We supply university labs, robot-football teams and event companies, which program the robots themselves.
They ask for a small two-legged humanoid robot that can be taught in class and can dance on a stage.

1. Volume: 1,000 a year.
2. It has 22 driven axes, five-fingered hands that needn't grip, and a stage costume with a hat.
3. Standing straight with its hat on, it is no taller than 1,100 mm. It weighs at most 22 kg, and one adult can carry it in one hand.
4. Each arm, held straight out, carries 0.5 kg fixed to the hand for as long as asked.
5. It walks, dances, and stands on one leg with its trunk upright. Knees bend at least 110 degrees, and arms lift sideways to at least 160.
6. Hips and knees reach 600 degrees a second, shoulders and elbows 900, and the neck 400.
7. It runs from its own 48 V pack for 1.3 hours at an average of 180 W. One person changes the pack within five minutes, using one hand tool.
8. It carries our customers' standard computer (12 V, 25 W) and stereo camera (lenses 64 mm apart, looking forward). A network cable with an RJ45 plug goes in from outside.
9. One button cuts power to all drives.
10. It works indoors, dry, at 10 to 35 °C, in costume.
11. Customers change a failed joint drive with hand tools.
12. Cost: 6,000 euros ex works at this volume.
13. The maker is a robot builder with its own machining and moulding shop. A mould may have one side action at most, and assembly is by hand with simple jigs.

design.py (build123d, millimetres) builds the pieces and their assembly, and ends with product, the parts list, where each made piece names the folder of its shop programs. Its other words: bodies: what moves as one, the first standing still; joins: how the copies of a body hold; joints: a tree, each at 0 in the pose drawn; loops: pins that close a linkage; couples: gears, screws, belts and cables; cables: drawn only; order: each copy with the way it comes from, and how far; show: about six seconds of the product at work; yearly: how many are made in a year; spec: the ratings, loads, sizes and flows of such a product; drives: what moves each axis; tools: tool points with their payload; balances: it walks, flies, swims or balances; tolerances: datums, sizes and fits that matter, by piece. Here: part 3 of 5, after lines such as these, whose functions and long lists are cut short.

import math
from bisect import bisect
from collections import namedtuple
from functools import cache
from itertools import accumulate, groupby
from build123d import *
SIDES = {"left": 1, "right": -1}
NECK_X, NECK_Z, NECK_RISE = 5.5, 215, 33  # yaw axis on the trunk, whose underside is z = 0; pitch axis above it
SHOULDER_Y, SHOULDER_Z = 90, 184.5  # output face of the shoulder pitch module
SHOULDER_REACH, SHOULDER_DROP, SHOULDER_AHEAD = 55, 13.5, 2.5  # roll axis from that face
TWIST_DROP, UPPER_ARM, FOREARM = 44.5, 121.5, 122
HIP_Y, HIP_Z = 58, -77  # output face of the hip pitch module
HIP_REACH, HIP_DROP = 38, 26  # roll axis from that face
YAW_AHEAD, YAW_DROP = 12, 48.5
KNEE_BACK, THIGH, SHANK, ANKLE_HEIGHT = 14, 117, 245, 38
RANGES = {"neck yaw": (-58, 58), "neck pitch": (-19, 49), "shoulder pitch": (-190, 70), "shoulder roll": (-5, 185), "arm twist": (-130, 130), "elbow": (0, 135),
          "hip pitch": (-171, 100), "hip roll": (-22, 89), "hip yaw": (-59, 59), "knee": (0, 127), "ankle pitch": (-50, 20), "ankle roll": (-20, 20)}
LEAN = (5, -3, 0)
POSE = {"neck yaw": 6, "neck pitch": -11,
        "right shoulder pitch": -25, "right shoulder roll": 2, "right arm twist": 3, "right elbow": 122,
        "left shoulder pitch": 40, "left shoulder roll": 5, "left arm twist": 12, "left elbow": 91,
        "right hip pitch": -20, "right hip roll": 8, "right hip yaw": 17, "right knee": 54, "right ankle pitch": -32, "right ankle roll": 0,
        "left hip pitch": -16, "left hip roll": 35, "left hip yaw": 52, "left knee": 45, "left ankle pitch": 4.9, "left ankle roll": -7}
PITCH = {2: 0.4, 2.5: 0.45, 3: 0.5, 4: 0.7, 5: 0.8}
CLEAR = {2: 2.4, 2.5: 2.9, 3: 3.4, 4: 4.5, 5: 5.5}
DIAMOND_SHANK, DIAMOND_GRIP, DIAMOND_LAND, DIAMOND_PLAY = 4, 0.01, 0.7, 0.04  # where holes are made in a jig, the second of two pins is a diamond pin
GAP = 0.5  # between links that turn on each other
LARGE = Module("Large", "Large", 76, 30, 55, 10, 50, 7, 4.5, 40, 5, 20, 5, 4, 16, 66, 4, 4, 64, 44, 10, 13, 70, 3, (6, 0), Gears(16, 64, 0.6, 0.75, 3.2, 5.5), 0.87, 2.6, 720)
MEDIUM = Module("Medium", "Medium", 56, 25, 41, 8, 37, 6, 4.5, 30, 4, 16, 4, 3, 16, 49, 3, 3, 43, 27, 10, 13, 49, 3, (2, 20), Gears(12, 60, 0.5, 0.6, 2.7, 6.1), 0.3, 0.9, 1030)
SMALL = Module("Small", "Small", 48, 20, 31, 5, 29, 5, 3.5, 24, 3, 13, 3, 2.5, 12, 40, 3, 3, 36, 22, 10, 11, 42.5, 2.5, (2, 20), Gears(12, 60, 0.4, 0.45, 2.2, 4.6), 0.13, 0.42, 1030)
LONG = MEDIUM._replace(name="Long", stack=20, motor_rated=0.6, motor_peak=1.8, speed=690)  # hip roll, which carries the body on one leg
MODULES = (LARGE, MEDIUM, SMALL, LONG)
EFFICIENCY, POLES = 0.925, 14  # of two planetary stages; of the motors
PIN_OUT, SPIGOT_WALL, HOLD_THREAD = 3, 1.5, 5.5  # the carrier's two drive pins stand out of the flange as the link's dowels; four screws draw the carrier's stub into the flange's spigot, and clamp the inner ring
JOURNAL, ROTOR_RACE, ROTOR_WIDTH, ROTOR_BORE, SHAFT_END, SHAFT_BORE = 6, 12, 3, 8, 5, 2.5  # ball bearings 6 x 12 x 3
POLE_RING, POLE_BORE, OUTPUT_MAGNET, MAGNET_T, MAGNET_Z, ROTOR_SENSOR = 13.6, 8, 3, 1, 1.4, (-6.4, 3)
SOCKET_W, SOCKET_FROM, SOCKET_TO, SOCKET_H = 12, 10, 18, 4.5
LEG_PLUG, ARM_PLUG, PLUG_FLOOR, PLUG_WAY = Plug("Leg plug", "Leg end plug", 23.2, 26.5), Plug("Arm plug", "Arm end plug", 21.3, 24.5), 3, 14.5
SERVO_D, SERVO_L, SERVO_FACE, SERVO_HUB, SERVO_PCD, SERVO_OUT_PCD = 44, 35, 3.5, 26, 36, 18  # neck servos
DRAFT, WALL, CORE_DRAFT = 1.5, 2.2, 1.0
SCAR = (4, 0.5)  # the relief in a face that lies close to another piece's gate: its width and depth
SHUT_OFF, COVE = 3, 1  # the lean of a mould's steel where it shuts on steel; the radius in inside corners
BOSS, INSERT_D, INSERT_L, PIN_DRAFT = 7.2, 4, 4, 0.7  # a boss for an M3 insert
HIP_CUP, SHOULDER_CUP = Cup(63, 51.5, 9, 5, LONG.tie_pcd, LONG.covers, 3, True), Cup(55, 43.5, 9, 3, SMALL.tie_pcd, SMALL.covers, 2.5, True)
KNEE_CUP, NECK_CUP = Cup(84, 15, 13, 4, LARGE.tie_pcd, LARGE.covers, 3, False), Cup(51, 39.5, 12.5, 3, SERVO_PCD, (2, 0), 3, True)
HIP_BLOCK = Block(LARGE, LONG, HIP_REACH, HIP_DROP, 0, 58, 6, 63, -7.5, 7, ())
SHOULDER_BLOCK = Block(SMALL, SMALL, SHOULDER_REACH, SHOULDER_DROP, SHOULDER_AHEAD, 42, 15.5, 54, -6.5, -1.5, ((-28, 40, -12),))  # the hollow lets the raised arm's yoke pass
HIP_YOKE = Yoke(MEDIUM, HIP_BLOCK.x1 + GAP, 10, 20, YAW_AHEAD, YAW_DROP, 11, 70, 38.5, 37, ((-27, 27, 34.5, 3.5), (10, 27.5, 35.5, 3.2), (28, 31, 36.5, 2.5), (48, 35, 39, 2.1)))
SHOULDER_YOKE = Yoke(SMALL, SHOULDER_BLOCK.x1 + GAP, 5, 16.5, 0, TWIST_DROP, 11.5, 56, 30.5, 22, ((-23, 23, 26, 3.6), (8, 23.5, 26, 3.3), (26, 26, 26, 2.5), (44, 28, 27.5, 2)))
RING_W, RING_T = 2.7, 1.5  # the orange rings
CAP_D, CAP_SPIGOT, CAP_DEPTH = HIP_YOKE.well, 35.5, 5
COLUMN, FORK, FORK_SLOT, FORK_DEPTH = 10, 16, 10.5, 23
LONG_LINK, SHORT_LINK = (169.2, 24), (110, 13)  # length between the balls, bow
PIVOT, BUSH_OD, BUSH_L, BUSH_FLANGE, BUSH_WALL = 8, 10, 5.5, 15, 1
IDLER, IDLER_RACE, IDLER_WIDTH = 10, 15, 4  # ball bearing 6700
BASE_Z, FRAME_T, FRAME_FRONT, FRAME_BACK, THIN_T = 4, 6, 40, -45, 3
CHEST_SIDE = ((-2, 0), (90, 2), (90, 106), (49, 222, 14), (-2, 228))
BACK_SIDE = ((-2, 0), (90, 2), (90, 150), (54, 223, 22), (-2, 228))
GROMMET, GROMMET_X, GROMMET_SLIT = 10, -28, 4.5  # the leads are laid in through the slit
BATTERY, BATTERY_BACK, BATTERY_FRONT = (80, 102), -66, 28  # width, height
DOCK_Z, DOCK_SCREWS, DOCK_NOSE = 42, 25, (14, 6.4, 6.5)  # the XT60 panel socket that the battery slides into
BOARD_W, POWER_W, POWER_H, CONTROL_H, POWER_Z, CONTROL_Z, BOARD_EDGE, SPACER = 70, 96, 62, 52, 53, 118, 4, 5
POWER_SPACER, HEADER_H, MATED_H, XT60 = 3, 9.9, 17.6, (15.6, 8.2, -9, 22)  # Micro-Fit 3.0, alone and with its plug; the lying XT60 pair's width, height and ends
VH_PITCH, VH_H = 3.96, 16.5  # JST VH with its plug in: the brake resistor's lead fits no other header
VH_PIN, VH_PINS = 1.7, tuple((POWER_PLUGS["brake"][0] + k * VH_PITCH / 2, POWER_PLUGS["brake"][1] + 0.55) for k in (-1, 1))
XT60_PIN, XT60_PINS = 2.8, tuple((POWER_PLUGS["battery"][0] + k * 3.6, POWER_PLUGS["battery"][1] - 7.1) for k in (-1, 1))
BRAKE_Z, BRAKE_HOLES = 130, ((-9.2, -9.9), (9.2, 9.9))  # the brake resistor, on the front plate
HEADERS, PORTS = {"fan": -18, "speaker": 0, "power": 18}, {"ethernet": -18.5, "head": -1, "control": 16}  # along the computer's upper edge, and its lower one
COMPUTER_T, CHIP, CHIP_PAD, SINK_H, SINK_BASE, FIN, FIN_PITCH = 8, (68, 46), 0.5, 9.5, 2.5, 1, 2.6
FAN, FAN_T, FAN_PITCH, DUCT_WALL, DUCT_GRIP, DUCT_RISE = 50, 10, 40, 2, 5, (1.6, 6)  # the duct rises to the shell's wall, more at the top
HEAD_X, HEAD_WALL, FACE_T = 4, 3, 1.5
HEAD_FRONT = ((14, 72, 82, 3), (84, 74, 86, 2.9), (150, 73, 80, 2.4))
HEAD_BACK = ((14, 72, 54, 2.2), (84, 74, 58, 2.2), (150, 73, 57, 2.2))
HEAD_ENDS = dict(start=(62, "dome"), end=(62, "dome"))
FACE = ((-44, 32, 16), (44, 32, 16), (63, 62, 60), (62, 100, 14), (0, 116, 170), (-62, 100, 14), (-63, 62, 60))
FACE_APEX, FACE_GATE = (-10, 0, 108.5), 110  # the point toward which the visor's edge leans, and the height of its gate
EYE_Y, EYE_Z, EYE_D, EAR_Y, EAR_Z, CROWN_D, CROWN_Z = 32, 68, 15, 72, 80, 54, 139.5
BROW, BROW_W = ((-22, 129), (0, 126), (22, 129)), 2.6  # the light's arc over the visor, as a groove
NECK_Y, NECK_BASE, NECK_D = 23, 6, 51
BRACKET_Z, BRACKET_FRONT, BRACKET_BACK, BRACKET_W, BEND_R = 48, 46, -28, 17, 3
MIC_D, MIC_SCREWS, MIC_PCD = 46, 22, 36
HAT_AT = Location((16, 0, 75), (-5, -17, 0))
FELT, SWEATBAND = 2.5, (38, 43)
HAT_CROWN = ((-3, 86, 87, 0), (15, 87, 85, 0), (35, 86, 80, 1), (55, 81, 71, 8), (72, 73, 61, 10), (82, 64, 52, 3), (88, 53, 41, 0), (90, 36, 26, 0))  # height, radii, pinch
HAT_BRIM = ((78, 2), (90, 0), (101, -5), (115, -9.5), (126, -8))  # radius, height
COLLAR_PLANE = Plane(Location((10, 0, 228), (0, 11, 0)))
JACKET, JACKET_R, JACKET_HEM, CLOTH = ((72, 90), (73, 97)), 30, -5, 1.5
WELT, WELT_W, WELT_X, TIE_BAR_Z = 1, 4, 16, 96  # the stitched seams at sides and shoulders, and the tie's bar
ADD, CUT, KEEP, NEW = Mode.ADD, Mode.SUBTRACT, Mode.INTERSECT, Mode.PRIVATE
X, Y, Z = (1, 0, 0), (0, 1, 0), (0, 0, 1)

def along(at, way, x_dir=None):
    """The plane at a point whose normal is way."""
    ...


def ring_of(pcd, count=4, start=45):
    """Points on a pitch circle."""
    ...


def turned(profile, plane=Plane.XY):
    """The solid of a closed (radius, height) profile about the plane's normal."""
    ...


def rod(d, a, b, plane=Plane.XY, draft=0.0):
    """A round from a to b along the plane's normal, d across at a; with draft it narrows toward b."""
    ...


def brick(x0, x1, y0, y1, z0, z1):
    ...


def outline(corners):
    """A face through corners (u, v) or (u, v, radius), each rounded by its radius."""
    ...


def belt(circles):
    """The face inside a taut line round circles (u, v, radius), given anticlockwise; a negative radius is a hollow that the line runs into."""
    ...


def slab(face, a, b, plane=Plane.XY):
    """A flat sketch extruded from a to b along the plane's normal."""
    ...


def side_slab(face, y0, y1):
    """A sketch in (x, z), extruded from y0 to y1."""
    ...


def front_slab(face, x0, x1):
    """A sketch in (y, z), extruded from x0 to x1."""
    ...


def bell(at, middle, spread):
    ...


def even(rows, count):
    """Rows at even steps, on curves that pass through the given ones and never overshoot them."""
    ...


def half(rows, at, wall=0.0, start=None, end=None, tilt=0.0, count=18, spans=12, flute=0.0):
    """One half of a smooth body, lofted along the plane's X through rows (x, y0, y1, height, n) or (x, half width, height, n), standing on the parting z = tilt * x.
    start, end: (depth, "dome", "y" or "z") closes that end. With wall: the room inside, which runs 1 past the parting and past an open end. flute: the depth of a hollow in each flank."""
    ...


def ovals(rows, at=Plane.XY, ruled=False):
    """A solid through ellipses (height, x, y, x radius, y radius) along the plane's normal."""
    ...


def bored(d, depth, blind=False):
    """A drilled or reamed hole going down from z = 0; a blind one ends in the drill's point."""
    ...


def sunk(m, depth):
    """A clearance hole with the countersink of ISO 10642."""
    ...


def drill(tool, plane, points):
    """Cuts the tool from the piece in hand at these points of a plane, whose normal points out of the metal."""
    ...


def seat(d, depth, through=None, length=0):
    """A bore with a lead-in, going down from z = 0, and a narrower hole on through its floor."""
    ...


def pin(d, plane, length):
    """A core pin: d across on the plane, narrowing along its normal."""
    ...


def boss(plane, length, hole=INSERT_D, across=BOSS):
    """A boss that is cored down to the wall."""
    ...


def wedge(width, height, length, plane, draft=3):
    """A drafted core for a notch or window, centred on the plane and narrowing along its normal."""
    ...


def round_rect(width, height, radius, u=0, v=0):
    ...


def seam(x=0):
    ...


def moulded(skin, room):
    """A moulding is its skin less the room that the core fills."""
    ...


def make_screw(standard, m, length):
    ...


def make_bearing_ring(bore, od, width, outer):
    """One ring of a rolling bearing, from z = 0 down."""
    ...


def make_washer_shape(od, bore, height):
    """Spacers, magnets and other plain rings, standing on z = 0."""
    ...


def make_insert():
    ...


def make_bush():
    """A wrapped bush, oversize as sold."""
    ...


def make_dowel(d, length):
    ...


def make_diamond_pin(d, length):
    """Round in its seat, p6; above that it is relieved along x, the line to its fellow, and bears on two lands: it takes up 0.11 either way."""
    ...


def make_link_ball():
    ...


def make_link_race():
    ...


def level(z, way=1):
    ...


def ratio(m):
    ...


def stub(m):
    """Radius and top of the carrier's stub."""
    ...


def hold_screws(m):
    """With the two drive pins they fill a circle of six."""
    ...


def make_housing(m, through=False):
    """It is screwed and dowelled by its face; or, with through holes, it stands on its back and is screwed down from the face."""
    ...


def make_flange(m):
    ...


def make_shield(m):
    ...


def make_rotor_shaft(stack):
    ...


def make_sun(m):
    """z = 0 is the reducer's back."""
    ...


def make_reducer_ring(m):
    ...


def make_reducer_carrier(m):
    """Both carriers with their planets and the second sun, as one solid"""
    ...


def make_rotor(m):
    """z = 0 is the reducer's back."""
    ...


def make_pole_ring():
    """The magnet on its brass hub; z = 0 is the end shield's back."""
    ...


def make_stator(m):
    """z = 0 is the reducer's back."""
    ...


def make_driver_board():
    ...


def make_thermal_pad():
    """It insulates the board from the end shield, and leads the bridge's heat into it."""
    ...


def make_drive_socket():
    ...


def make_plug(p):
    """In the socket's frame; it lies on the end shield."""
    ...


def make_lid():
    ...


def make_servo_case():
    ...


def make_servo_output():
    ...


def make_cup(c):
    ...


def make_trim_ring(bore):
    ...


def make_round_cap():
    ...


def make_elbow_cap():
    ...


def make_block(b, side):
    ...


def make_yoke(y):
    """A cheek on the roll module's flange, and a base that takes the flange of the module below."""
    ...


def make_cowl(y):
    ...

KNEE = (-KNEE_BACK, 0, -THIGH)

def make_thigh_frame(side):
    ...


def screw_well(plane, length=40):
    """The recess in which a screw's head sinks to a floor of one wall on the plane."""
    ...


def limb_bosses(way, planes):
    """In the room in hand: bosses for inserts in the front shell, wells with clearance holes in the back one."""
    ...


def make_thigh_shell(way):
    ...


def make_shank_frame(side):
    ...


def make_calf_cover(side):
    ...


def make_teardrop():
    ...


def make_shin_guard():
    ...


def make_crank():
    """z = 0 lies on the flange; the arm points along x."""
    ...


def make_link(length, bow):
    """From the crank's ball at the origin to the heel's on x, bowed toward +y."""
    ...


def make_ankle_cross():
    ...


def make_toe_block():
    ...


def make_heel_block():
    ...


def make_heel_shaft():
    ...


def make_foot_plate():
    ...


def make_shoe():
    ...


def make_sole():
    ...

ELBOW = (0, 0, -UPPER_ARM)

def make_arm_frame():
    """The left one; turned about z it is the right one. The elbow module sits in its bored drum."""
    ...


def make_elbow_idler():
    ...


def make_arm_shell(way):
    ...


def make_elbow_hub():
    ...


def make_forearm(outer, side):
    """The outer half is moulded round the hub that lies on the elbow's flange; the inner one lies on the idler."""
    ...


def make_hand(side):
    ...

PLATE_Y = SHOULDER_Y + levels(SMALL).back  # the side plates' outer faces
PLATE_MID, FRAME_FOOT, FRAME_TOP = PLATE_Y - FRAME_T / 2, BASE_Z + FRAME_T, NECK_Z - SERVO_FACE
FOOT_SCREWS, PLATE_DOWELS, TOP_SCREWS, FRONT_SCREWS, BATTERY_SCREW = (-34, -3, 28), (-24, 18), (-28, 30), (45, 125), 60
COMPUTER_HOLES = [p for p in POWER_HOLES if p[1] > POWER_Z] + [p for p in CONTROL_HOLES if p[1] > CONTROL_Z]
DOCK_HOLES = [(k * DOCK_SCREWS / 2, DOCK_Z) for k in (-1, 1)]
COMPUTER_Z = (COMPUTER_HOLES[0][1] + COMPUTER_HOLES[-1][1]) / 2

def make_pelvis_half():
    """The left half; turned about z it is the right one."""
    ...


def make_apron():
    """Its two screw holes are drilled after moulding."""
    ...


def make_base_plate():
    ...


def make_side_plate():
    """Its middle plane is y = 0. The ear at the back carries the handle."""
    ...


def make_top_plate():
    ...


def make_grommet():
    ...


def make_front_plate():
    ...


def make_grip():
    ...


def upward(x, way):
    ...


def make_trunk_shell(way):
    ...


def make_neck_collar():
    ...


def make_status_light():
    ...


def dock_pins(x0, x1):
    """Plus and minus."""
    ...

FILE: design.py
def make_battery():
    w, h = BATTERY
    with BuildPart() as battery:
        add(front_slab(round_rect(w, h, 4, 0, FRAME_FOOT + h / 2), FRAME_BACK, BATTERY_FRONT))
        add(front_slab(round_rect(2 * PLATE_Y + 3, h, 4, 0, FRAME_FOOT + h / 2), BATTERY_BACK, FRAME_BACK))
        add(front_slab(round_rect(50, 14, 5, 0, FRAME_FOOT + h - 18), BATTERY_BACK, BATTERY_BACK + 9), mode=CUT)  # finger grip
        back = along((BATTERY_BACK, 0, BATTERY_SCREW), (-1, 0, 0))
        drill(seat(6, FRAME_BACK - BATTERY_BACK - 4, CLEAR[3], FRAME_BACK - BATTERY_BACK), back, [(-PLATE_MID, 0), (PLATE_MID, 0)])
        drill(bored(5.7, 10), back, [(0, 30)])  # its charging socket
        add(front_slab(round_rect(*DOCK_NOSE[:2], 2, 0, DOCK_Z), BATTERY_FRONT, BATTERY_FRONT + DOCK_NOSE[2]))
        add(dock_pins(BATTERY_FRONT, FRAME_FRONT), mode=CUT)
    return battery.part


def make_battery_socket():
    (w, h, deep), face = DOCK_NOSE, FRAME_FRONT - 5
    with BuildPart() as socket:
        add([front_slab(round_rect(34, 16, 5, 0, DOCK_Z), face, FRAME_FRONT), front_slab(round_rect(w + 2.6, h + 2.6, 3, 0, DOCK_Z), BATTERY_FRONT + 0.5, face)])
        add(front_slab(round_rect(w + 0.6, h + 0.6, 2.2, 0, DOCK_Z), BATTERY_FRONT, face), mode=CUT)
        add(dock_pins(BATTERY_FRONT + 1, FRAME_FRONT + 6))
        drill(bored(3, 5), along((FRAME_FRONT, 0, 0), X), DOCK_HOLES)
    return socket.part


def make_ethernet_socket():
    with BuildPart() as socket:
        add(turned([(0, 2), (11.5, 2), (12.5, 1), (12.5, 0), (10, 0), (10, -14), (9, -14), (9, -21), (0, -21)]))
        add(brick(-5.9, 5.9, -4.2, 4.2, -11, 2), mode=CUT)  # RJ45
    return socket.part


def make_trunk_board(width, height, pins=()):
    with BuildPart() as board:
        with BuildSketch():
            Rectangle(width, height)
            with GridLocations(BOARD_W - 2 * BOARD_EDGE, height - 2 * BOARD_EDGE, 2, 2):
                Circle(1.6, mode=CUT)
        extrude(amount=1.6)
        for d, places in pins:
            drill(bored(d, 1.6), level(1.6), places)
    return board.part


def make_header(pairs):
    """A board header with its plug latched in, as one piece"""
    with BuildPart() as header:
        add([slab(round_rect(3 * pairs + 3.6, 7.4, 0.4), 0, HEADER_H), slab(round_rect(3 * pairs + 0.8, 6.8, 0.4), HEADER_H, MATED_H), brick(-1.5, 1.5, 3, 4.8, 6, MATED_H - 1)])
    return header.part


def make_brake_plug():
    """A JST VH header with its plug latched in, as one piece"""
    w = 2 * VH_PITCH
    with BuildPart() as plug:
        add([brick(-w / 2, w / 2, -4.2, 2.6, 0, VH_H), brick(-2.7, 2.7, 2.6, 4.2, 0, 13.5)])
    return plug.part


def make_battery_plug():
    """It lies on the board and opens upward, with its plug and solder cups, as one piece"""
    w, h, start, end = XT60
    with BuildPart() as plug:
        add(slab(outline([(-w / 2, 0), (w / 2 - 2.5, 0), (w / 2, 2.5), (w / 2, h - 2.5), (w / 2 - 2.5, h), (-w / 2, h)]), -start, 4 - end, Plane.XZ))
        add([rod(4.2, end - 4, end, along((k * 3.6, 0, h / 2), Y)) for k in (-1, 1)])
    return plug.part


def make_brake_resistor():
    """z = 0 is its base; its leads leave along x."""
    with BuildPart() as resistor:
        add(front_slab(outline([(-7, 0), (7, 0), (7, 14, 3), (-7, 14, 3)]), -13.5, 13.5))
        add([slab(round_rect(8.6, 9, 1, x, y - math.copysign(0.8, y)), 0, 2.2) for x, y in BRAKE_HOLES] + [rod(2, -23, 23, along((0, 0, 7), X))])
        drill(bored(3.2, 2.2), level(2.2), BRAKE_HOLES)
    return resistor.part


FAN_HOLES = ring_of(FAN_PITCH * math.sqrt(2))
FAN_FACE = COMPUTER_T + CHIP_PAD + SINK_H + FAN_T


def make_computer():
    """A carrier board with its module; z = 0 is the board's underside. The RJ45 socket and two double USB sockets open downward, over free room."""
    with BuildPart() as computer:
        add(slab(round_rect(BOARD_W + 4, COMPUTER_HOLES[-1][1] - COMPUTER_HOLES[0][1] + 2 * BOARD_EDGE, 3), 0, 1.6))
        add(slab(round_rect(*CHIP, 1), 1.6, COMPUTER_T))
        for name, x in PORTS.items():
            add(brick(x - 7.8, x + 7.8, -36, -24, 1.6, 15 if name == "ethernet" else 17))
            add([brick(x - 5.9, x + 5.9, -36, -26, 4, 12.4)] if name == "ethernet" else [brick(x - 6.3, x + 6.3, -36, -27, z, z + 5.1) for z in (2.6, 11)], mode=CUT)
        add([brick(x - 4, x + 4, 28, 33, 1.6, 8) for x in HEADERS.values()])
        drill(bored(3.2, 1.6), level(1.6), [(x, z - COMPUTER_Z) for x, z in COMPUTER_HOLES])
        drill(bored(3, 6.4), level(COMPUTER_T), FAN_HOLES)
    return computer.part


def make_chip_pad():
    with BuildPart() as pad:
        with BuildSketch():
            Rectangle(CHIP[0] - 2, FAN_PITCH - 5)
        extrude(amount=CHIP_PAD)
    return pad.part


def sink_section():
    """(y, z) of the extruded comb; the screws stand in its two outer gaps."""
    half_w = CHIP[1] / 2
    fins = [FIN / 2 - half_w, *(FIN_PITCH * k for k in range(-6, 7)), half_w - FIN / 2]
    comb = [p for f in fins[::-1] for p in ((f + FIN / 2, SINK_BASE), (f + FIN / 2, SINK_H), (f - FIN / 2, SINK_H), (f - FIN / 2, SINK_BASE))]
    return [(-half_w, 0), (half_w, 0), *comb[1:-1]]

def make_heat_sink():
    with BuildPart() as sink:
        add(front_slab(outline(sink_section()), -CHIP[0] / 2, CHIP[0] / 2))
        drill(bored(CLEAR[3], SINK_BASE), level(SINK_BASE), FAN_HOLES)
    return sink.part


def make_fan():
    with BuildPart() as fan:
        with BuildSketch():
            RectangleRounded(FAN, FAN, 3)
            Circle(FAN / 2 - 1.3, mode=CUT)
            with Locations(*FAN_HOLES):
                Circle(1.75, mode=CUT)
            Circle(12.5)
        extrude(amount=FAN_T)
        with PolarLocations(18, 3):
            Box(13, 2.5, 2, align=(Align.CENTER, Align.CENTER, Align.MIN))
        with PolarLocations(17.5, 7):
            add(brick(-5.5, 5, -4.5, 4.5, -0.4, 0.4).moved(Location((0, 0, 6), (35, 0, 0))))
    return fan.part


def duct_skin():
    """z = 0 is the fan's face."""
    side = FAN / 2 + DUCT_WALL
    with BuildPart() as skin:
        add(slab(round_rect(2 * side, 2 * side, 3 + DUCT_WALL), -DUCT_GRIP, 10))
        add(front_slab(outline([(-side - 1, -9), (side + 1, -9), (side + 1, DUCT_RISE[1]), (-side - 1, DUCT_RISE[0])]), -side - 1, side + 1), mode=KEEP)
    return skin.part


def duct_room():
    return slab(round_rect(FAN, FAN, 3), -DUCT_GRIP - 1, 10)


def make_fan_duct():
    """A rubber sleeve on the fan, so that it draws outside air through the shell's slots."""
    return moulded(duct_skin(), duct_room())


def make_speaker():
    """z = 0 is the back of its rim."""
    with BuildPart() as speaker:
        add(turned([(0, 0.2), (8, 0.2), (17.4, 1.2), (17.4, 1.5), (20, 1.5), (20, 0), (16.3, 0), (16.3, -2), (8.5, -2), (8.5, -4), (0, -4)]))
    return speaker.part


def make_push_button():
    with BuildPart() as button:
        add(turned([(0, 1.8), (4.5, 1.8), (4.5, 1.5), (6.2, 1.5), (7, 0.7), (7, 0), (6, 0), (6, -12), (5, -12), (5, -18), (0, -18)]))
        with Locations((-2.5, 0, -20.5), (2.5, 0, -20.5)):
            Box(0.5, 2.2, 5)
    return button.part


def make_panel_nut(bore, flats):
    with BuildPart() as nut:
        with BuildSketch():
            RegularPolygon(flats / 2, 6, major_radius=False, rotation=30)
            Circle(bore / 2, mode=CUT)
        extrude(amount=-3)
    return nut.part


# ---------------------------------------------------------------- neck and head
NECK = (0, 0, NECK_RISE)
FLANGE_TOP, FACE_SCREW_Y, FACE_SCREW_Z, CAMERA_SCREW_Y, BACK_SCREW_Y, BACK_SCREW_Z = 100, 11, 93, 11, 11, 68


def make_neck_bracket():
    wall, r = NECK_Y - SERVO_FACE, SERVO_HUB / 2 + 3
    with BuildPart() as bracket:
        add(slab(outline([(-r, -r, r), (r, -r, r), (r, wall - 7.5), (-r, wall - 7.5)]), 0, NECK_BASE))
        add(side_slab(belt([(0, NECK_RISE, NECK_D / 2), (-r, 1, 1), (r, 1, 1)]), wall - 7.5, NECK_Y - GAP))
        drill(seat(SERVO_D + 0.05, 7.5, SERVO_HUB + 1, 11), along((0, wall - 7.5, NECK_RISE), (0, -1, 0)), [(0, 0)])
        drill(sunk(3, THIN_T), along((0, NECK_Y - GAP, NECK_RISE), Y), ring_of(SERVO_PCD))
        drill(sunk(3, NECK_BASE), level(NECK_BASE), ring_of(SERVO_OUT_PCD))
    return bracket.part


def bent(u, v, du, dv, length):
    """The section of a bend from a shelf's edge at (u, v), whose sheet lies from v upward, and of the leg beyond it, which turns toward dv; du is outward."""
    r, t = BEND_R, THIN_T
    if dv > 0:
        return outline([(u, v), (u + du * (r + t), v, r + t), (u + du * (r + t), length), (u + du * r, length), (u + du * r, v + t, r), (u, v + t)])
    return outline([(u, v + t), (u + du * (r + t), v + t, r + t), (u + du * (r + t), length), (u + du * r, length), (u + du * r, v, r), (u, v)])


def make_head_bracket():
    r, t, edge = BEND_R, THIN_T, NECK_Y - BEND_R
    with BuildPart() as bracket:
        add(brick(BRACKET_BACK + r, BRACKET_FRONT - r, -BRACKET_W, BRACKET_W, BRACKET_Z, BRACKET_Z + t))
        add(brick(-BRACKET_W, BRACKET_W, 0, edge, BRACKET_Z, BRACKET_Z + t))
        add(side_slab(bent(BRACKET_FRONT - r, BRACKET_Z, 1, 1, FLANGE_TOP), -BRACKET_W, BRACKET_W))
        add(side_slab(bent(BRACKET_BACK + r, BRACKET_Z, -1, 1, BACK_SCREW_Z + 7), -BRACKET_W, BRACKET_W))
        add(front_slab(bent(edge, BRACKET_Z, 1, -1, 0), -BRACKET_W, BRACKET_W))
        add(rod(2 * BRACKET_W, NECK_Y, NECK_Y + t, along((0, 0, 0), Y)))
        drill(sunk(3, t), along((0, NECK_Y + t, 0), Y), ring_of(SERVO_OUT_PCD))
        front = along((BRACKET_FRONT + t, 0, 0), X)
        drill(bored(CLEAR[3], t), front, [(k * y, z) for y, z in ((FACE_SCREW_Y, FACE_SCREW_Z), (CAMERA_SCREW_Y, EYE_Z + 11)) for k in (-1, 1)])
        drill(bored(3, t), along((BRACKET_BACK, 0, BACK_SCREW_Z), X), [(-BACK_SCREW_Y, 0), (BACK_SCREW_Y, 0)])
    return bracket.part


def make_camera():
    x = BRACKET_FRONT + THIN_T
    with BuildPart() as camera:
        add(front_slab(round_rect(84, 28, 6, 0, EYE_Z + 2), x, x + 18))
        for k in (-1, 1):
            add(turned([(0, 18), (EYE_D / 2 - 0.4, 18), (EYE_D / 2 - 0.4, 35), (EYE_D / 2 - 2, 35), (EYE_D / 2 - 3, 33.5), (0, 34.5)], along((x, k * EYE_Y, EYE_Z), X)))
        drill(bored(3, 7), along((x, 0, EYE_Z + 11), (-1, 0, 0)), [(-CAMERA_SCREW_Y, 0), (CAMERA_SCREW_Y, 0)])
    return camera.part


@cache
def head_half(way, wall=0.0):
    return half(HEAD_FRONT if way > 0 else HEAD_BACK, upward(HEAD_X, way), wall, count=22, **HEAD_ENDS)


@cache
def face_cone(grow):
    """A cone from inside the head through the visor's outline on the skin: it meets the skin nearly square, and leaves no feather edge."""
    rim, apex, count = outline(FACE).outer_wire().offset_2d(grow), Vector(FACE_APEX), 96
    rays = [max((p for p, _ in head_half(1).find_intersection_points(Axis((0, q.X, q.Y), X))), key=lambda p: p.X) - apex for q in (rim @ (k / count) for k in range(count))]
    return Solid.make_loft([Wire([Edge.make_spline([apex + ray * ((x - apex.X) / ray.X) for ray in rays], periodic=True, parameters=list(range(count + 1)))]) for x in (20, 100)], True)


def brow_slab():
    arcs = [SlotArc(Edge.make_three_point_arc(*BROW), BROW_W + more, mode=NEW).wire().moved(Plane.YZ.offset(x).location) for x, more in ((50, -0.6), (90, 0.8))]
    return Solid.make_loft(arcs, True)


def head_screws(way):
    if way > 0:
        return [along((BRACKET_FRONT + THIN_T, k * FACE_SCREW_Y, FACE_SCREW_Z), X) for k in (-1, 1)]
    return [along((BRACKET_BACK - THIN_T, k * BACK_SCREW_Y, BACK_SCREW_Z), (-1, 0, 0)) for k in (-1, 1)]


@cache
def head_skin(way):
    relief = wedge(SCAR[0] + 2, 3, 25, along((95, 0, FACE_GATE), (-1, 0, 0)), 1)
    brow, recess = (brow_slab() - head_half(1, 1), face_cone(0.1) + relief - head_half(1, FACE_T + 0.1)) if way > 0 else (None, None)
    with BuildPart() as skin:
        add(head_half(way))
        if brow:
            add(brow, mode=CUT)
        add(seam(HEAD_X), mode=CUT)
        for k in (-1, 1):
            add(rod(CAP_D + 2 * RING_W + 1.2, EAR_Y - 0.1, 80, along((HEAD_X, 0, EAR_Z), (0, k, 0), (-way, 0, 0))), mode=CUT)
        add(recess or [screw_well(p) for p in head_screws(way)], mode=CUT)
    return skin.part


@cache
def head_room(way):
    out = (way, 0, 0)
    with BuildPart() as room:
        add(head_half(way, HEAD_WALL + 0.3 * (way > 0)))
        limb_bosses(way, head_screws(way))
        add([rod(CAP_SPIGOT + 0.1, -90, 90, along((HEAD_X, 0, EAR_Z), Y)), rod(CROWN_D + 0.1, 130, 160, along((HEAD_X, 0, 0), Z))])
        add(wedge(2 * NECK_Y + 17, 51, 29 - way * HEAD_X + 1, along((HEAD_X - way, 0, 12), out), SHUT_OFF))  # for the neck
        if way > 0:
            add([rod(EYE_D + 3, 60, 100, along((0, k * EYE_Y, EYE_Z), X), 1) for k in (-1, 1)])
    return room.part


def make_head_shell(way):
    return moulded(head_skin(way), head_room(way))


def visor_eyes():
    return [rod(EYE_D + 0.6, 60, 100, along((0, k * EYE_Y, EYE_Z), X), 1) for k in (-1, 1)]


@cache
def face_room():
    with BuildPart() as room:
        add(head_half(1, FACE_T))
        add(brick(HEAD_X - 1, 110, -90, 90, 0, 160) - face_cone(-0.05))
        add(visor_eyes())
    return room.part


def make_visor():
    return moulded(head_half(1), face_room())


@cache
def crown_skin():
    """z = 0 is its rim."""
    r = CROWN_D / 2
    with BuildPart() as skin:
        with BuildSketch(Plane.XZ):
            with BuildLine():
                Polyline((0, 10.5), (0, 0), (r, 0), (r - 0.1, 5.9))
                TangentArc((0, 10.5), (r - 0.1, 5.9), tangent=(1, 0))
            make_face()
        revolve(axis=Axis.Z)
    return skin.part


@cache
def crown_room():
    with BuildPart() as room:
        add(rod(CROWN_D - 3.6, -1, 9, draft=CORE_DRAFT) & crown_skin().moved(Pos(0, 0, -2)))
        fillet([e for e in room.edges() if e.is_closed and (e @ 0.5).Z > 0], COVE)
        add([boss(along((*p, 0), Z), 10, 1.8, 4.4) for p in ring_of(MIC_SCREWS, 2, 0)], mode=CUT)
        add([pin(2.2, along((*p, 4), Z), 8) for p in ring_of(MIC_PCD, 6, 30)])
    return room.part


def make_crown():
    return moulded(crown_skin(), crown_room())


def make_microphone_ring():
    with BuildPart() as ring:
        with BuildSketch():
            Circle(MIC_D / 2)
            with Locations(*ring_of(MIC_SCREWS, 2, 0)):
                Circle(1.2, mode=CUT)
        extrude(amount=-1.6)
        with BuildSketch():
            with Locations(*ring_of(MIC_PCD, 6, 30)):
                Circle(3)
        extrude(amount=5)
    return ring.part


# ---------------------------------------------------------------- costume


@cache
def hat_crown(inset):
    """The crown, with its two pinches at the front."""
    wires = []
    for z, a, b, pinch in even(HAT_CROWN, 16):
        turns = [15 * k - 180 for k in range(24)]
        dents = [inset + pinch * bell(abs(t), 60, 26) - 3.5 * math.sin(math.radians(2 * t)) ** 2 for t in turns]
        height = z - inset * (z / HAT_CROWN[-1][0]) ** 4 - (z < 0) * inset
        wires.append(Wire([Edge.make_spline([Vector((a - d) * math.cos(math.radians(t)), (b - d) * math.sin(math.radians(t)), height) for t, d in zip(turns, dents)], periodic=True, parameters=list(range(25)))]))
    return Solid.make_loft(wires)


def make_hat():
    """z = 0 is where the brim meets the crown."""
    with BuildPart() as hat:
        with BuildSketch(Plane.XZ):
            with BuildLine():
                upper = Spline(*[(r, z + FELT / 2) for r, z in HAT_BRIM])
                lower = Spline(*[(r, z - FELT / 2) for r, z in HAT_BRIM])
                ThreePointArc(upper @ 1, (HAT_BRIM[-1][0] + FELT / 2, HAT_BRIM[-1][1]), lower @ 1)
                Line(upper @ 0, lower @ 0)
            make_face()
        revolve(axis=Axis.Z)
        add(hat_crown(0))
        add(hat_crown(FELT), mode=CUT)
        band = hat_crown(FELT / 2) & brick(-99, 99, -99, 99, *SWEATBAND)
        add(band - [head_half(way).moved(HAT_AT.inverse()) for way in (1, -1)])
    return hat.part


@cache
def jacket_body(grow):
    """The jacket's form: boxy round the trunk, sloping with the chest, and lying on the shoulders."""
    (d0, w0), (d1, w1) = JACKET
    rings = ((JACKET_HEM - (grow <= 0), d0, w0), (165, d1, w1), (240, d1, w1))
    side = outline([(-90, -20), (90, -20), (90, CHEST_SIDE[2][1] + 3), (CHEST_SIDE[3][0] + 1, CHEST_SIDE[3][1] - 0.1, 14), (0, 227.8), (-BACK_SIDE[3][0] - 1, BACK_SIDE[3][1] - 0.08, 22), (-90, BACK_SIDE[2][1] + 3)])
    front = outline([(-110, -20), (110, -20), (110, 196), (84, 226, 30), (40, 234), (-40, 234), (-84, 226, 30), (-110, 196)])
    with BuildPart() as body:
        add(Solid.make_loft([round_rect(2 * (d + grow), 2 * (w + grow), JACKET_R + grow).outer_wire().moved(Pos(0, 0, z)) for z, d, w in rings], True))
        add(side_slab(Face(side.outer_wire().offset_2d(grow)) if grow else side, -120, 120), mode=KEEP)
        add(front_slab(Face(front.outer_wire().offset_2d(grow)) if grow else front, -120, 120), mode=KEEP)
    return body.part


def collar_band(grow, low, high):
    return ovals([(z, 0, 0, 62 + grow - z / 4, 53 + grow - z / 5) for z in (low, high)], COLLAR_PLANE, True)


def collar_fold(grow):
    """The shirt collar's turned-down wings lie on this cone."""
    return ovals([(16.5 - grow, 0, 0, 57.3 + 2.2 * grow, 49.1 + 2.2 * grow), (grow, 3, 0, 70 + 0.3 * grow, 58 + 0.3 * grow)], COLLAR_PLANE, True)


V_NECK, HEM_NOTCH = ((0, 18), (20, 110), (40, 240), (-40, 240), (-20, 110)), ((-7, -10), (7, -10), (0, 12))


def make_jacket():
    lapel = [(0.5, 17), (50, 165), (60, 196), (46, 192), (58, 214), (56, 240), (40.5, 240), (20.5, 110)]
    with BuildPart() as jacket:
        add(jacket_body(CLOTH))
        add([jacket_body(CLOTH + 2.5) & front_slab(outline([(k * y, z) for y, z in lapel]), 10, 100) for k in (-1, 1)])
        seams = [brick(WELT_X - WELT_W / 2, WELT_X + WELT_W / 2, -120, 120, JACKET_HEM, SHOULDER_Z - 24), brick(-WELT_W / 2, WELT_W / 2, -120, 120, SHOULDER_Z, 250)]
        add([jacket_body(CLOTH + WELT) & s for s in seams])
        add(collar_band(CLOTH + 0.5, -22, 10) & brick(-80, 6, -80, 80, 200, 260))
        add([jacket_body(0), collar_band(0.05, -45, 30), front_slab(outline(V_NECK), 20, 100), front_slab(outline(HEM_NOTCH), 20, 100), rod(52, -120, 120, along((0, 0, SHOULDER_Z), Y))], mode=CUT)
        add([front_slab(round_rect(110, 98, 10, 0, 162), -100, -52), brick(-100, -36, -55, 55, 200, 245) - collar_band(CLOTH + 4, -40, 30), *(rod(PLUG_WAY + 2, 30, 100, along((0, k * 74, 150), (-1, 0, 0))) for k in (-1, 1))], mode=CUT)  # open at the back for handle, buttons and leads
    return jacket.part


def make_shirt_front():
    with BuildPart() as shirt:
        add(jacket_body(CLOTH) & front_slab(outline(V_NECK), 20, 100))
        add(collar_band(0, -44, 16))
        add([jacket_body(0), collar_band(-CLOTH, -42, 30)], mode=CUT)
        fold = collar_fold(0) - collar_fold(-CLOTH) - jacket_body(CLOTH + 2.8)
        add([fold & slab(outline([(8, k * 70), (8, k * 20), (60, k * 3), (95, k * 22), (95, k * 70)]), 200, 260) for k in (-1, 1)])
    return shirt.part


def make_tie():
    blade = front_slab(outline([(0, 38), (10, 75), (11, 110), (6, 192), (12, 214), (-12, 214), (-6, 192), (-11, 110), (-10, 75)]), 20, 100)
    with BuildPart() as tie:
        add([jacket_body(CLOTH + 2) & blade, collar_band(2.5, -46, 0) & blade, jacket_body(CLOTH + 3.5) & brick(20, 100, -10, 10, TIE_BAR_Z - 2.5, TIE_BAR_Z + 2.5)])
        add([jacket_body(CLOTH), collar_band(0.1, -44.2, 30)], mode=CUT)
    return tie.part


# ---------------------------------------------------------------- the pieces: name, how it is drawn, and its entry
BLACK, GLOSS, SILVER, ANODISED, ORANGE = "#2b2a31 plastic", "#101014 plastic", "#d4d6da paint", "#26262b anodised", "#f0702a anodised"
ALU, HARD_ALU, STEEL, SHELL, NYLON = "aluminium 6061-T6", "aluminium 7075-T6", "alloy steel 42CrMo4", "PC-ABS", "PA6-GF30"
MAKERS, PIECES = {}, {}


def made(name, material, finish, maker, *sizes):
    MAKERS[name], PIECES[name] = (maker, sizes), {"folder": name.lower().replace(" ", "_"), "material": material, "finish": finish}


def bought(name, unit, material, finish, grams, maker, *sizes, **more):
    MAKERS[name], PIECES[name] = (maker, sizes), {"bought": unit, "material": material, "finish": finish, "grams": grams, **more}


def thread(m, points, z0, z1, plane=Plane.XY):
    return [{"male": False, "d": m, "pitch": PITCH[m], "from": list(plane.from_local_coords((*p, z0))), "to": list(plane.from_local_coords((*p, z1)))} for p in points]


def bearing(name, unit, sizes, grams):
    for ring, outer in (("outer", True), ("inner", False)):
        bought(f"{name} {ring} ring", unit, "bearing steel 100Cr6", "ground steel", round(grams * (0.58 if outer else 0.42), 1), make_bearing_ring, *sizes, outer)


for m, (bearing_g, ring_g, carrier_g, stator_g, rotor_g) in zip(MODULES, ((120, 120, 130, 145, 70), (50, 48, 70, 75, 33), (14, 33, 34, 55, 21), (50, 48, 70, 135, 67))):
    g, top = m.gears, stub(m)[1]
    reducer = f"planetary reducer gear set {m.stator - 1} x {m.gear}, two stages of {g.sun} and {g.ring} teeth, modules {g.first} and {g.second}, case-hardened, {ratio(m)}:1, for a motor {m.stack} long"
    motor = f"frameless torque motor {m.stator} x {m.stack}, {POLES} poles, 48 V, {m.motor_rated} N m, peak {m.motor_peak} N m, with a thermistor in its winding"
    made(f"{m.name} housing", ALU, ANODISED, make_housing, m)
    if m.name == m.size:
        made(f"{m.name} output flange", HARD_ALU, "aluminium", make_flange, m)
        made(f"{m.name} end shield", ALU, ANODISED, make_shield, m)
        bearing(f"{m.name} output bearing", f"crossed roller bearing {m.bore} x {m.race} x {m.width}, sealed", (m.bore, m.race, m.width), bearing_g)
    bought(f"{m.name} ring gear", reducer, STEEL, "blackened steel", ring_g, make_reducer_ring, m)
    bought(f"{m.name} planet carrier", reducer, STEEL, "steel", carrier_g, make_reducer_carrier, m, threads=thread(m.hold_m, hold_screws(m), top, top - HOLD_THREAD - 0.7))
    bought(f"{m.name} sun", reducer, STEEL, "ground steel", 3 if m is LARGE else 1, make_sun, m)
    bought(f"{m.name} stator", motor, "laminated silicon steel and copper", "copper", stator_g, make_stator, m)
    bought(f"{m.name} rotor", motor, "steel with neodymium magnets", "nickel", rotor_g, make_rotor, m)
for m in (MEDIUM, SMALL):
    made(f"{m.name} through housing", ALU, ANODISED, make_housing, m, True)
made("Rotor shaft", STEEL, "ground steel", make_rotor_shaft, MEDIUM.stack)
made("Long rotor shaft", STEEL, "ground steel", make_rotor_shaft, LONG.stack)
bearing("Rotor bearing", "ball bearing MR126, 6 x 12 x 3", (JOURNAL, ROTOR_RACE, ROTOR_WIDTH), 1.3)
bought("Rotor encoder magnet", f"encoder ring magnet {POLE_RING} x {POLE_BORE} x {MAGNET_T}, N35, {POLES} poles on its face, on a brass hub of bore {SHAFT_END}", "neodymium and brass", "nickel", 1.4, make_pole_ring)
bought("Output encoder magnet", f"encoder disc magnet {OUTPUT_MAGNET} x {MAGNET_T}, diametral", "neodymium", "nickel", 0.05, make_washer_shape, OUTPUT_MAGNET, 0, MAGNET_T)
for p in (LEG_PLUG, ARM_PLUG):
    for name, more in ((p.name, ""), (p.last, " with 120 ohm across them")):
        bought(name, f"moulded cable plug {SOCKET_W} x {p.end - SOCKET_TO} with a fixing hole, 2 power pins 15 A and 2 signal pins{more}", "PA6 and brass", "black plastic", 2, make_plug, p)
made("Thermal pad", "silicone", "#8d96a0 plastic", make_thermal_pad)
made("Driver board", "FR4", "green", make_driver_board)
bought("Drive socket", "keyed board socket, 2 power pins 15 A and 2 signal pins", "PA6 and brass", "#d8a520 plastic", 1.5, make_drive_socket)
made("Module lid", SHELL, BLACK, make_lid)
SERVO = "brushless planetary servo actuator 44 x 38.5, 48 V, 2 N m, peak 6 N m, two encoders, CAN"
bought("Neck servo case", SERVO, "aluminium and steel", ANODISED, 165, make_servo_case,
       threads=thread(3, ring_of(SERVO_PCD), -SERVO_FACE, -SERVO_FACE - 7) + thread(3, ring_of(SERVO_PCD, 2, 0), -SERVO_FACE - SERVO_L, 7 - SERVO_FACE - SERVO_L))
bought("Neck servo output", SERVO, "steel", "steel", 30, make_servo_output, threads=thread(3, ring_of(SERVO_OUT_PCD), 0, -7))

for name, s in SIDES.items():
    Name = name.capitalize()
    made(f"{Name} hip block", HARD_ALU, ANODISED, make_block, HIP_BLOCK, s)
    made(f"{Name} shoulder block", HARD_ALU, ANODISED, make_block, SHOULDER_BLOCK, s)
    made(f"{Name} thigh frame", HARD_ALU, ANODISED, make_thigh_frame, s)
    made(f"{Name} shank frame", HARD_ALU, ANODISED, make_shank_frame, s)
    made(f"{Name} calf cover", SHELL, BLACK, make_calf_cover, s)
    made(f"{Name} outer forearm", NYLON, BLACK, make_forearm, True, s)
    made(f"{Name} inner forearm", NYLON, BLACK, make_forearm, False, s)
    made(f"{Name} hand", "rubber EPDM", "#232227 plastic", make_hand, s)
for name, y, cup in (("Hip", HIP_YOKE, HIP_CUP), ("Shoulder", SHOULDER_YOKE, SHOULDER_CUP)):
    made(f"{name} yoke", HARD_ALU, ANODISED, make_yoke, y)
    made(f"{name} cowl", SHELL, BLACK, make_cowl, y)
    made(f"{name} drum", SHELL, BLACK, make_cup, cup)
for name, way in (("front", 1), ("back", -1)):
    made(f"Thigh {name} shell", SHELL, BLACK, make_thigh_shell, way)
    made(f"Arm {name} shell", SHELL, BLACK, make_arm_shell, way)
    made(f"Trunk {name} shell", SHELL, SILVER, make_trunk_shell, way)
    made(f"Head {name} shell", SHELL, "#1d1c22 plastic", make_head_shell, way)
made("Large trim ring", SHELL, "#f0702a plastic", make_trim_ring, HIP_YOKE.well)
made("Small trim ring", SHELL, "#f0702a plastic", make_trim_ring, SHOULDER_YOKE.well)
made("Round cap", SHELL, BLACK, make_round_cap)
made("Knee cap", SHELL, BLACK, make_cup, KNEE_CUP)
made("Knee lever cap", SHELL, BLACK, make_teardrop)
made("Shin guard", SHELL, "#36353c plastic", make_shin_guard)
made("Ankle crank", HARD_ALU, ANODISED, make_crank)
made("Long link", HARD_ALU, ORANGE, make_link, *LONG_LINK)
made("Short link", HARD_ALU, ORANGE, make_link, *SHORT_LINK)
BALL = "spherical plain bearing 5 x 14, wide inner ring 9, 25 degrees, PTFE lined"
bought("Link ball", BALL, "bearing steel 100Cr6", "chrome", 3.5, make_link_ball)
bought("Link race", BALL, "bearing steel 100Cr6", "steel", 2.5, make_link_race)
made("Ankle cross", STEEL, "blackened steel", make_ankle_cross)
MAKERS["Ankle pin"], PIECES["Ankle pin"] = (make_dowel, (PIVOT, 2 * FORK)), {"bought": f"ISO2338 {PIVOT}x{2 * FORK}"}
bought("Ankle bush", "flanged composite bush 8 x 10 x 5.5, flange 15", "mild steel strip with sintered bronze and PTFE lining", "tin-plated steel", 1.9, make_bush)
MAKERS["Insert"], PIECES["Insert"] = (make_insert, ()), {"bought": f"INSERT M3x{INSERT_L}"}
made("Toe block", HARD_ALU, ANODISED, make_toe_block)
made("Heel block", HARD_ALU, ANODISED, make_heel_block)
made("Heel shaft", STEEL, "blackened steel", make_heel_shaft)
made("Foot plate", HARD_ALU, "aluminium", make_foot_plate)
made("Shoe", SHELL, "#3a3940 plastic", make_shoe)
made("Sole", "rubber NR", "#2a292d plastic", make_sole)
made("Arm frame", ALU, ANODISED, make_arm_frame)
made("Elbow idler", ALU, ANODISED, make_elbow_idler)
bearing("Idler bearing", "ball bearing 6700, 10 x 15 x 4", (IDLER, IDLER_RACE, IDLER_WIDTH), 1.9)
made("Elbow hub", HARD_ALU, "aluminium", make_elbow_hub)
made("Elbow cap", SHELL, BLACK, make_elbow_cap)
made("Pelvis half", ALU, ANODISED, make_pelvis_half)
made("Pelvis cover", SHELL, "#36353c plastic", make_apron)
made("Base plate", ALU, "aluminium", make_base_plate)
made("Side plate", ALU, ANODISED, make_side_plate)
made("Top plate", ALU, ANODISED, make_top_plate)
bought("Grommet", f"split rubber grommet for a {GROMMET} hole in {THIN_T} plate", "rubber EPDM", "black rubber", 0.4, make_grommet)
made("Front plate", ALU, "aluminium", make_front_plate)
made("Handle grip", ALU, ANODISED, make_grip)
made("Neck collar", SHELL, BLACK, make_neck_collar)
made("Power board", "FR4", "green", make_trunk_board, POWER_W, POWER_H, ((XT60_PIN, XT60_PINS), (VH_PIN, VH_PINS)))
made("Control board", "FR4", "green", make_trunk_board, BOARD_W, CONTROL_H)
made("Heat sink", "aluminium 6063-T6", "aluminium", make_heat_sink)
for name, height in (("Board spacer", SPACER), ("Short spacer", POWER_SPACER)):
    bought(name, f"aluminium round spacer M3 x {height}, plain, outside 6", "aluminium", "aluminium", round(0.06 * height, 1), make_washer_shape, 6, 3.2, height)
for name, pairs in (("Two-way plug", 1), ("Four-way plug", 2), ("Six-way plug", 3)):
    bought(name, f"Micro-Fit 3.0 upright header and latching plug, 2 x {pairs} contacts of 8.5 A", "LCP, PA6 and brass", "black plastic", 0.5 + pairs, make_header, pairs)
bought("Brake plug", "JST VH upright header and locking plug, 2 contacts of 10 A", "PA6 and brass", "white plastic", 1.5, make_brake_plug)
bought("Battery plug", "XT60 right-angle board plug and its cable socket, 30 A, 60 A peak", "PA6 and brass", "#d8a520 plastic", 9, make_battery_plug)
bought("Computer", "computer module 117 TOPS on its carrier board with Ethernet, Wi-Fi and Bluetooth, 12 V 25 W", "FR4 and aluminium", "#1c4a2e plastic", 150, make_computer,
       threads=thread(3, FAN_HOLES, COMPUTER_T, COMPUTER_T - 6.4))
bought("Chip pad", f"thermal gap pad {CHIP[0] - 2} x {FAN_PITCH - 5} x {CHIP_PAD}, 6 W/mK", "silicone", "#8d96a0 plastic", 3, make_chip_pad)
bought("Fan", "axial fan 50 x 50 x 10, 12 V 1.5 W, 22 m3/h", "PBT-GF30", "black plastic", 22, make_fan)
made("Fan duct", "rubber EPDM", "black rubber", make_fan_duct)
bought("Brake resistor", "aluminium-housed wirewound resistor, 6.8 ohm, 25 W", "aluminium and ceramic", "#c9a548 anodised", 14, make_brake_resistor)
bought("Speaker", "flat mylar speaker 40 across, 8 ohm, 1 W", "zinc steel", "zinc steel", 11, make_speaker)
bought("Battery", "lithium-ion battery pack 13S 48 V 5 Ah, 60 A peak, with protection board, thermistor and charging socket", "cells in a PC-ABS case", "#303036 plastic", 1500, make_battery)
bought("Status light", "LED light bar 18 x 3, 12 V", "PC", "#202a30 plastic", 1, make_status_light)
for name, kind in (("Push button", "momentary"), ("Power button", "latching")):
    bought(name, f"{kind} metal button M12 x 0.75, flush, 60 V 2 A", "stainless steel 304", "stainless steel", 5.8, make_push_button, threads=[{"male": True, "d": 12, "pitch": 0.75, "from": [0, 0, 0], "to": [0, 0, -12]}])
bought("Ethernet socket", "RJ45 panel socket M20 x 1 with its lead", "PA6 and brass", "black plastic", 12, make_ethernet_socket, threads=[{"male": True, "d": 20, "pitch": 1, "from": [0, 0, 0], "to": [0, 0, -14]}])
for name, d, pitch, flats, grams in (("Button nut", 12, 0.75, 14, 1.1), ("Socket nut", 20, 1, 24, 4.5)):
    bought(name, f"panel nut M{d} x {pitch}", "nickel brass", "nickel", grams, make_panel_nut, d, flats, threads=[{"male": False, "d": d, "pitch": pitch, "from": [0, 0, 0], "to": [0, 0, -3]}])
bought("Battery socket", "XT60 panel socket with two M3 nuts, 30 A, 60 A peak", "PA6 and brass", "#d8a520 plastic", 9, make_battery_socket, threads=thread(3, DOCK_HOLES, 0, -5, along((FRAME_FRONT, 0, 0), X)))
made("Neck bracket", ALU, ANODISED, make_neck_bracket)
made("Neck drum", SHELL, BLACK, make_cup, NECK_CUP)
made("Head bracket", "structural steel S355", "zinc steel", make_head_bracket)
made("Visor", "PC", GLOSS, make_visor)
made("Crown", SHELL, "#1d1c22 plastic", make_crown)
bought("Camera", "stereo depth camera, baseline 64, USB 5 V 2.5 W", "aluminium and glass", "#3c4660 plastic", 90, make_camera,
       threads=thread(3, [(-CAMERA_SCREW_Y, 0), (CAMERA_SCREW_Y, 0)], 0, 7, along((BRACKET_FRONT + THIN_T, 0, EYE_Z + 11), X)))
bought("Microphone ring", "ring array of six microphones, 46 across, USB 5 V", "FR4", "green", 10, make_microphone_ring)
bought("Hat", "child's felt fedora", "felt", "#3b343b", 90, make_hat)

bought("Jacket", "costume jacket, sleeveless", "leather", "#27252f", 160, make_jacket)
bought("Shirt front", "costume shirt front with collar", "fabric", "#f4f2f6", 20, make_shirt_front)
bought("Tie", "costume tie", "fabric", "#19181e", 8, make_tie)


@cache
def shape(name):
    maker, sizes = MAKERS[name]
    return maker(*sizes)


FRAMES, JOINTS, LOOPS, COUPLES, DRIVES = {}, [], [], [], []
COPIES, BODIES, JOINS, ORDER = {}, {"trunk": []}, [], []
HOME, TURNED, OVER = Location(), Rot(0, 0, 180), Rot(0, 180, 0)
BACK, DOWN = (-1, 0, 0), (0, 0, -1)


def spot(at, point=(0, 0, 0)):
    return (at * Pos(*point)).position


def heading(at, way):
    return spot(at, way) - spot(at)


def listed(vector):
    return [round(c, 4) for c in vector]


def axes():
    """Each axis: its name, the link that carries it, the link that it moves, its place and its direction."""
    yield from (("neck yaw", "trunk", "neck", (NECK_X, 0, NECK_Z), Z), ("neck pitch", "neck", "head", NECK, Y))
    for side, s in SIDES.items():
        limbs = (("shoulder pitch", "trunk", "shoulder", (0, s * SHOULDER_Y, SHOULDER_Z), Y), ("shoulder roll", "shoulder", "shoulder yoke", (SHOULDER_AHEAD, s * SHOULDER_REACH, -SHOULDER_DROP), (s, 0, 0)),
                 ("arm twist", "shoulder yoke", "upper arm", (0, 0, -TWIST_DROP), (0, 0, s)), ("elbow", "upper arm", "forearm", ELBOW, (0, -1, 0)),
                 ("hip pitch", "trunk", "hip", (0, s * HIP_Y, HIP_Z), Y), ("hip roll", "hip", "hip yoke", (0, s * HIP_REACH, -HIP_DROP), (s, 0, 0)), ("hip yaw", "hip yoke", "thigh", (YAW_AHEAD, 0, -YAW_DROP), (0, 0, s)),
                 ("knee", "thigh", "shank", KNEE, Y), ("ankle pitch", "shank", "ankle", (0, 0, -SHANK), Y), ("ankle roll", "ankle", "foot", (0, 0, 0), (s, 0, 0)))
        yield from ((f"{side} {name}", on if on == "trunk" else f"{side} {on}", f"{side} {moves}", at, way) for name, on, moves, at, way in limbs)


def stand(height):
    FRAMES["trunk"] = Pos(0, 0, height) * Rot(*LEAN)
    for name, on, moves, at, way in axes():
        FRAMES[moves] = FRAMES[on] * Pos(*at) * Rot(*(POSE[name] * c for c in way))


def hinge(name, on, moves, at, way, **more):
    JOINTS.append({"name": name, "type": "hinge", "on": on, "moves": moves, "at": listed(spot(FRAMES[on] * at)), "axis": listed(heading(FRAMES[on] * at, way)), **more})


stand(0)
PLUMB = heading(FRAMES["right shank"].inverse(), Z)
POSE.update({"right ankle pitch": math.degrees(math.atan2(PLUMB.X, PLUMB.Z)), "right ankle roll": math.degrees(math.asin(PLUMB.Y))})
stand(0)
stand(ANKLE_HEIGHT - spot(FRAMES["right foot"]).Z)
for name, on, moves, at, way in axes():
    hinge(name, on, moves, Pos(*at), way, range=[round(end - POSE[name], 2) for end in RANGES[name.removeprefix("left ").removeprefix("right ")]])


# ---------------------------------------------------------------- fitting: places and ways are in the frame of the body named


def copy_of(name, body, at):
    COPIES.setdefault(name, []).append(FRAMES[body] * at)
    BODIES.setdefault(body, []).append(f"{name}-{len(COPIES[name])}")
    return BODIES[body][-1]


def join(how, a, *others):
    JOINS.extend([a, b, how] for b in others)


def facing(at, way, x_dir=None):
    return along(at, way, x_dir).location


class Bench:
    """What is built aside, step by step, as one group."""

    def __init__(self, name):
        self.name, self.steps = name, []

    def step(self, copies, way, travel):
        self.steps.append({"put": copies, **({"from": listed(way), "travel": travel} if self.steps else {})})

    def put(self, name, body, at=HOME, way=Z, travel=70):
        """One piece, which comes along its own axis way."""
        copy = copy_of(name, body, at)
        self.step([copy], heading(FRAMES[body] * at, way), travel)
        return copy

    def take(self, other, body, way, travel=90):
        """A group from another bench, which comes along this axis of the body."""
        ORDER.append({"group": other.name, "steps": other.steps})
        self.step([f"@{other.name}"], heading(FRAMES[body], way), travel)

    def shell(self, name, body, bosses, way, travel=70):
        """A moulding, into whose bosses inserts are first set."""
        aside = Bench(f"{body} {name.lower()}")
        piece = aside.put(name, body)
        inserts = [copy_of("Insert", body, p.location * OVER) for p in bosses]
        aside.step(inserts, heading(FRAMES[body], -bosses[0].z_dir), 8)
        join("press", piece, *inserts)  # knurled, and set with heat
        self.take(aside, body, way, travel)
        return piece

    def screws(self, kind, m, length, body, at, points=((0, 0),)):
        """Screws whose heads bear on the plane z = 0 of a place."""
        size = f"{m}x{length}" if kind == "TAPPING" else f"M{m}x{length}"
        name = f"{SCREWS[kind]} {size}"
        MAKERS[name], PIECES[name] = (make_screw, (kind, m, length)), {"bought": f"{kind} {size}", "finish": "blackened steel"}
        self.step([copy_of(name, body, at * Pos(*p)) for p in points], heading(FRAMES[body] * at, Z), length + 4)

    def dowels(self, d, length, body, places, seat, diamond=False, also=None):
        """Pins that are pressed into a piece, or into two that are reamed together; each stands on its place, and comes down that place's z."""
        name = f"{'Diamond pin' if diamond else 'Dowel'} {d}x{length}"
        if diamond:
            bought(name, f"diamond locating pin {d} x {length}, hardened, with a p6 press-fit shank {DIAMOND_SHANK} long and a head of {d - DIAMOND_PLAY}", "bearing steel 100Cr6", "ground steel", round(0.05 * length, 1), make_diamond_pin, d, length)
        else:
            MAKERS[name], PIECES[name] = (make_dowel, (d, length)), {"bought": f"ISO2338 {d}x{length}"}
        for way, group in groupby(places, key=lambda at: listed(heading(FRAMES[body] * at, Z))):
            pins = [copy_of(name, body, at) for at in group]
            self.step(pins, way, length + 2)
            for piece in filter(None, (seat, also)):
                join("press", piece, *pins)

    def bearing(self, name, outer, inner, way):
        """The two rings of a bearing, each a (body, place)."""
        rings = [copy_of(f"{name} {ring} ring", *where) for ring, where in (("outer", outer), ("inner", inner))]
        self.step(rings, heading(FRAMES[outer[0]] * outer[1], way), 70)
        return rings


CAP, SUNK, BUTTON_SCREW, SELF = "ISO4762", "ISO10642", "ISO7380", "TAPPING"
SCREWS = {CAP: "Cap screw", SUNK: "Countersunk screw", BUTTON_SCREW: "Button screw", SELF: "Tapping screw"}
SOCKETS = {}
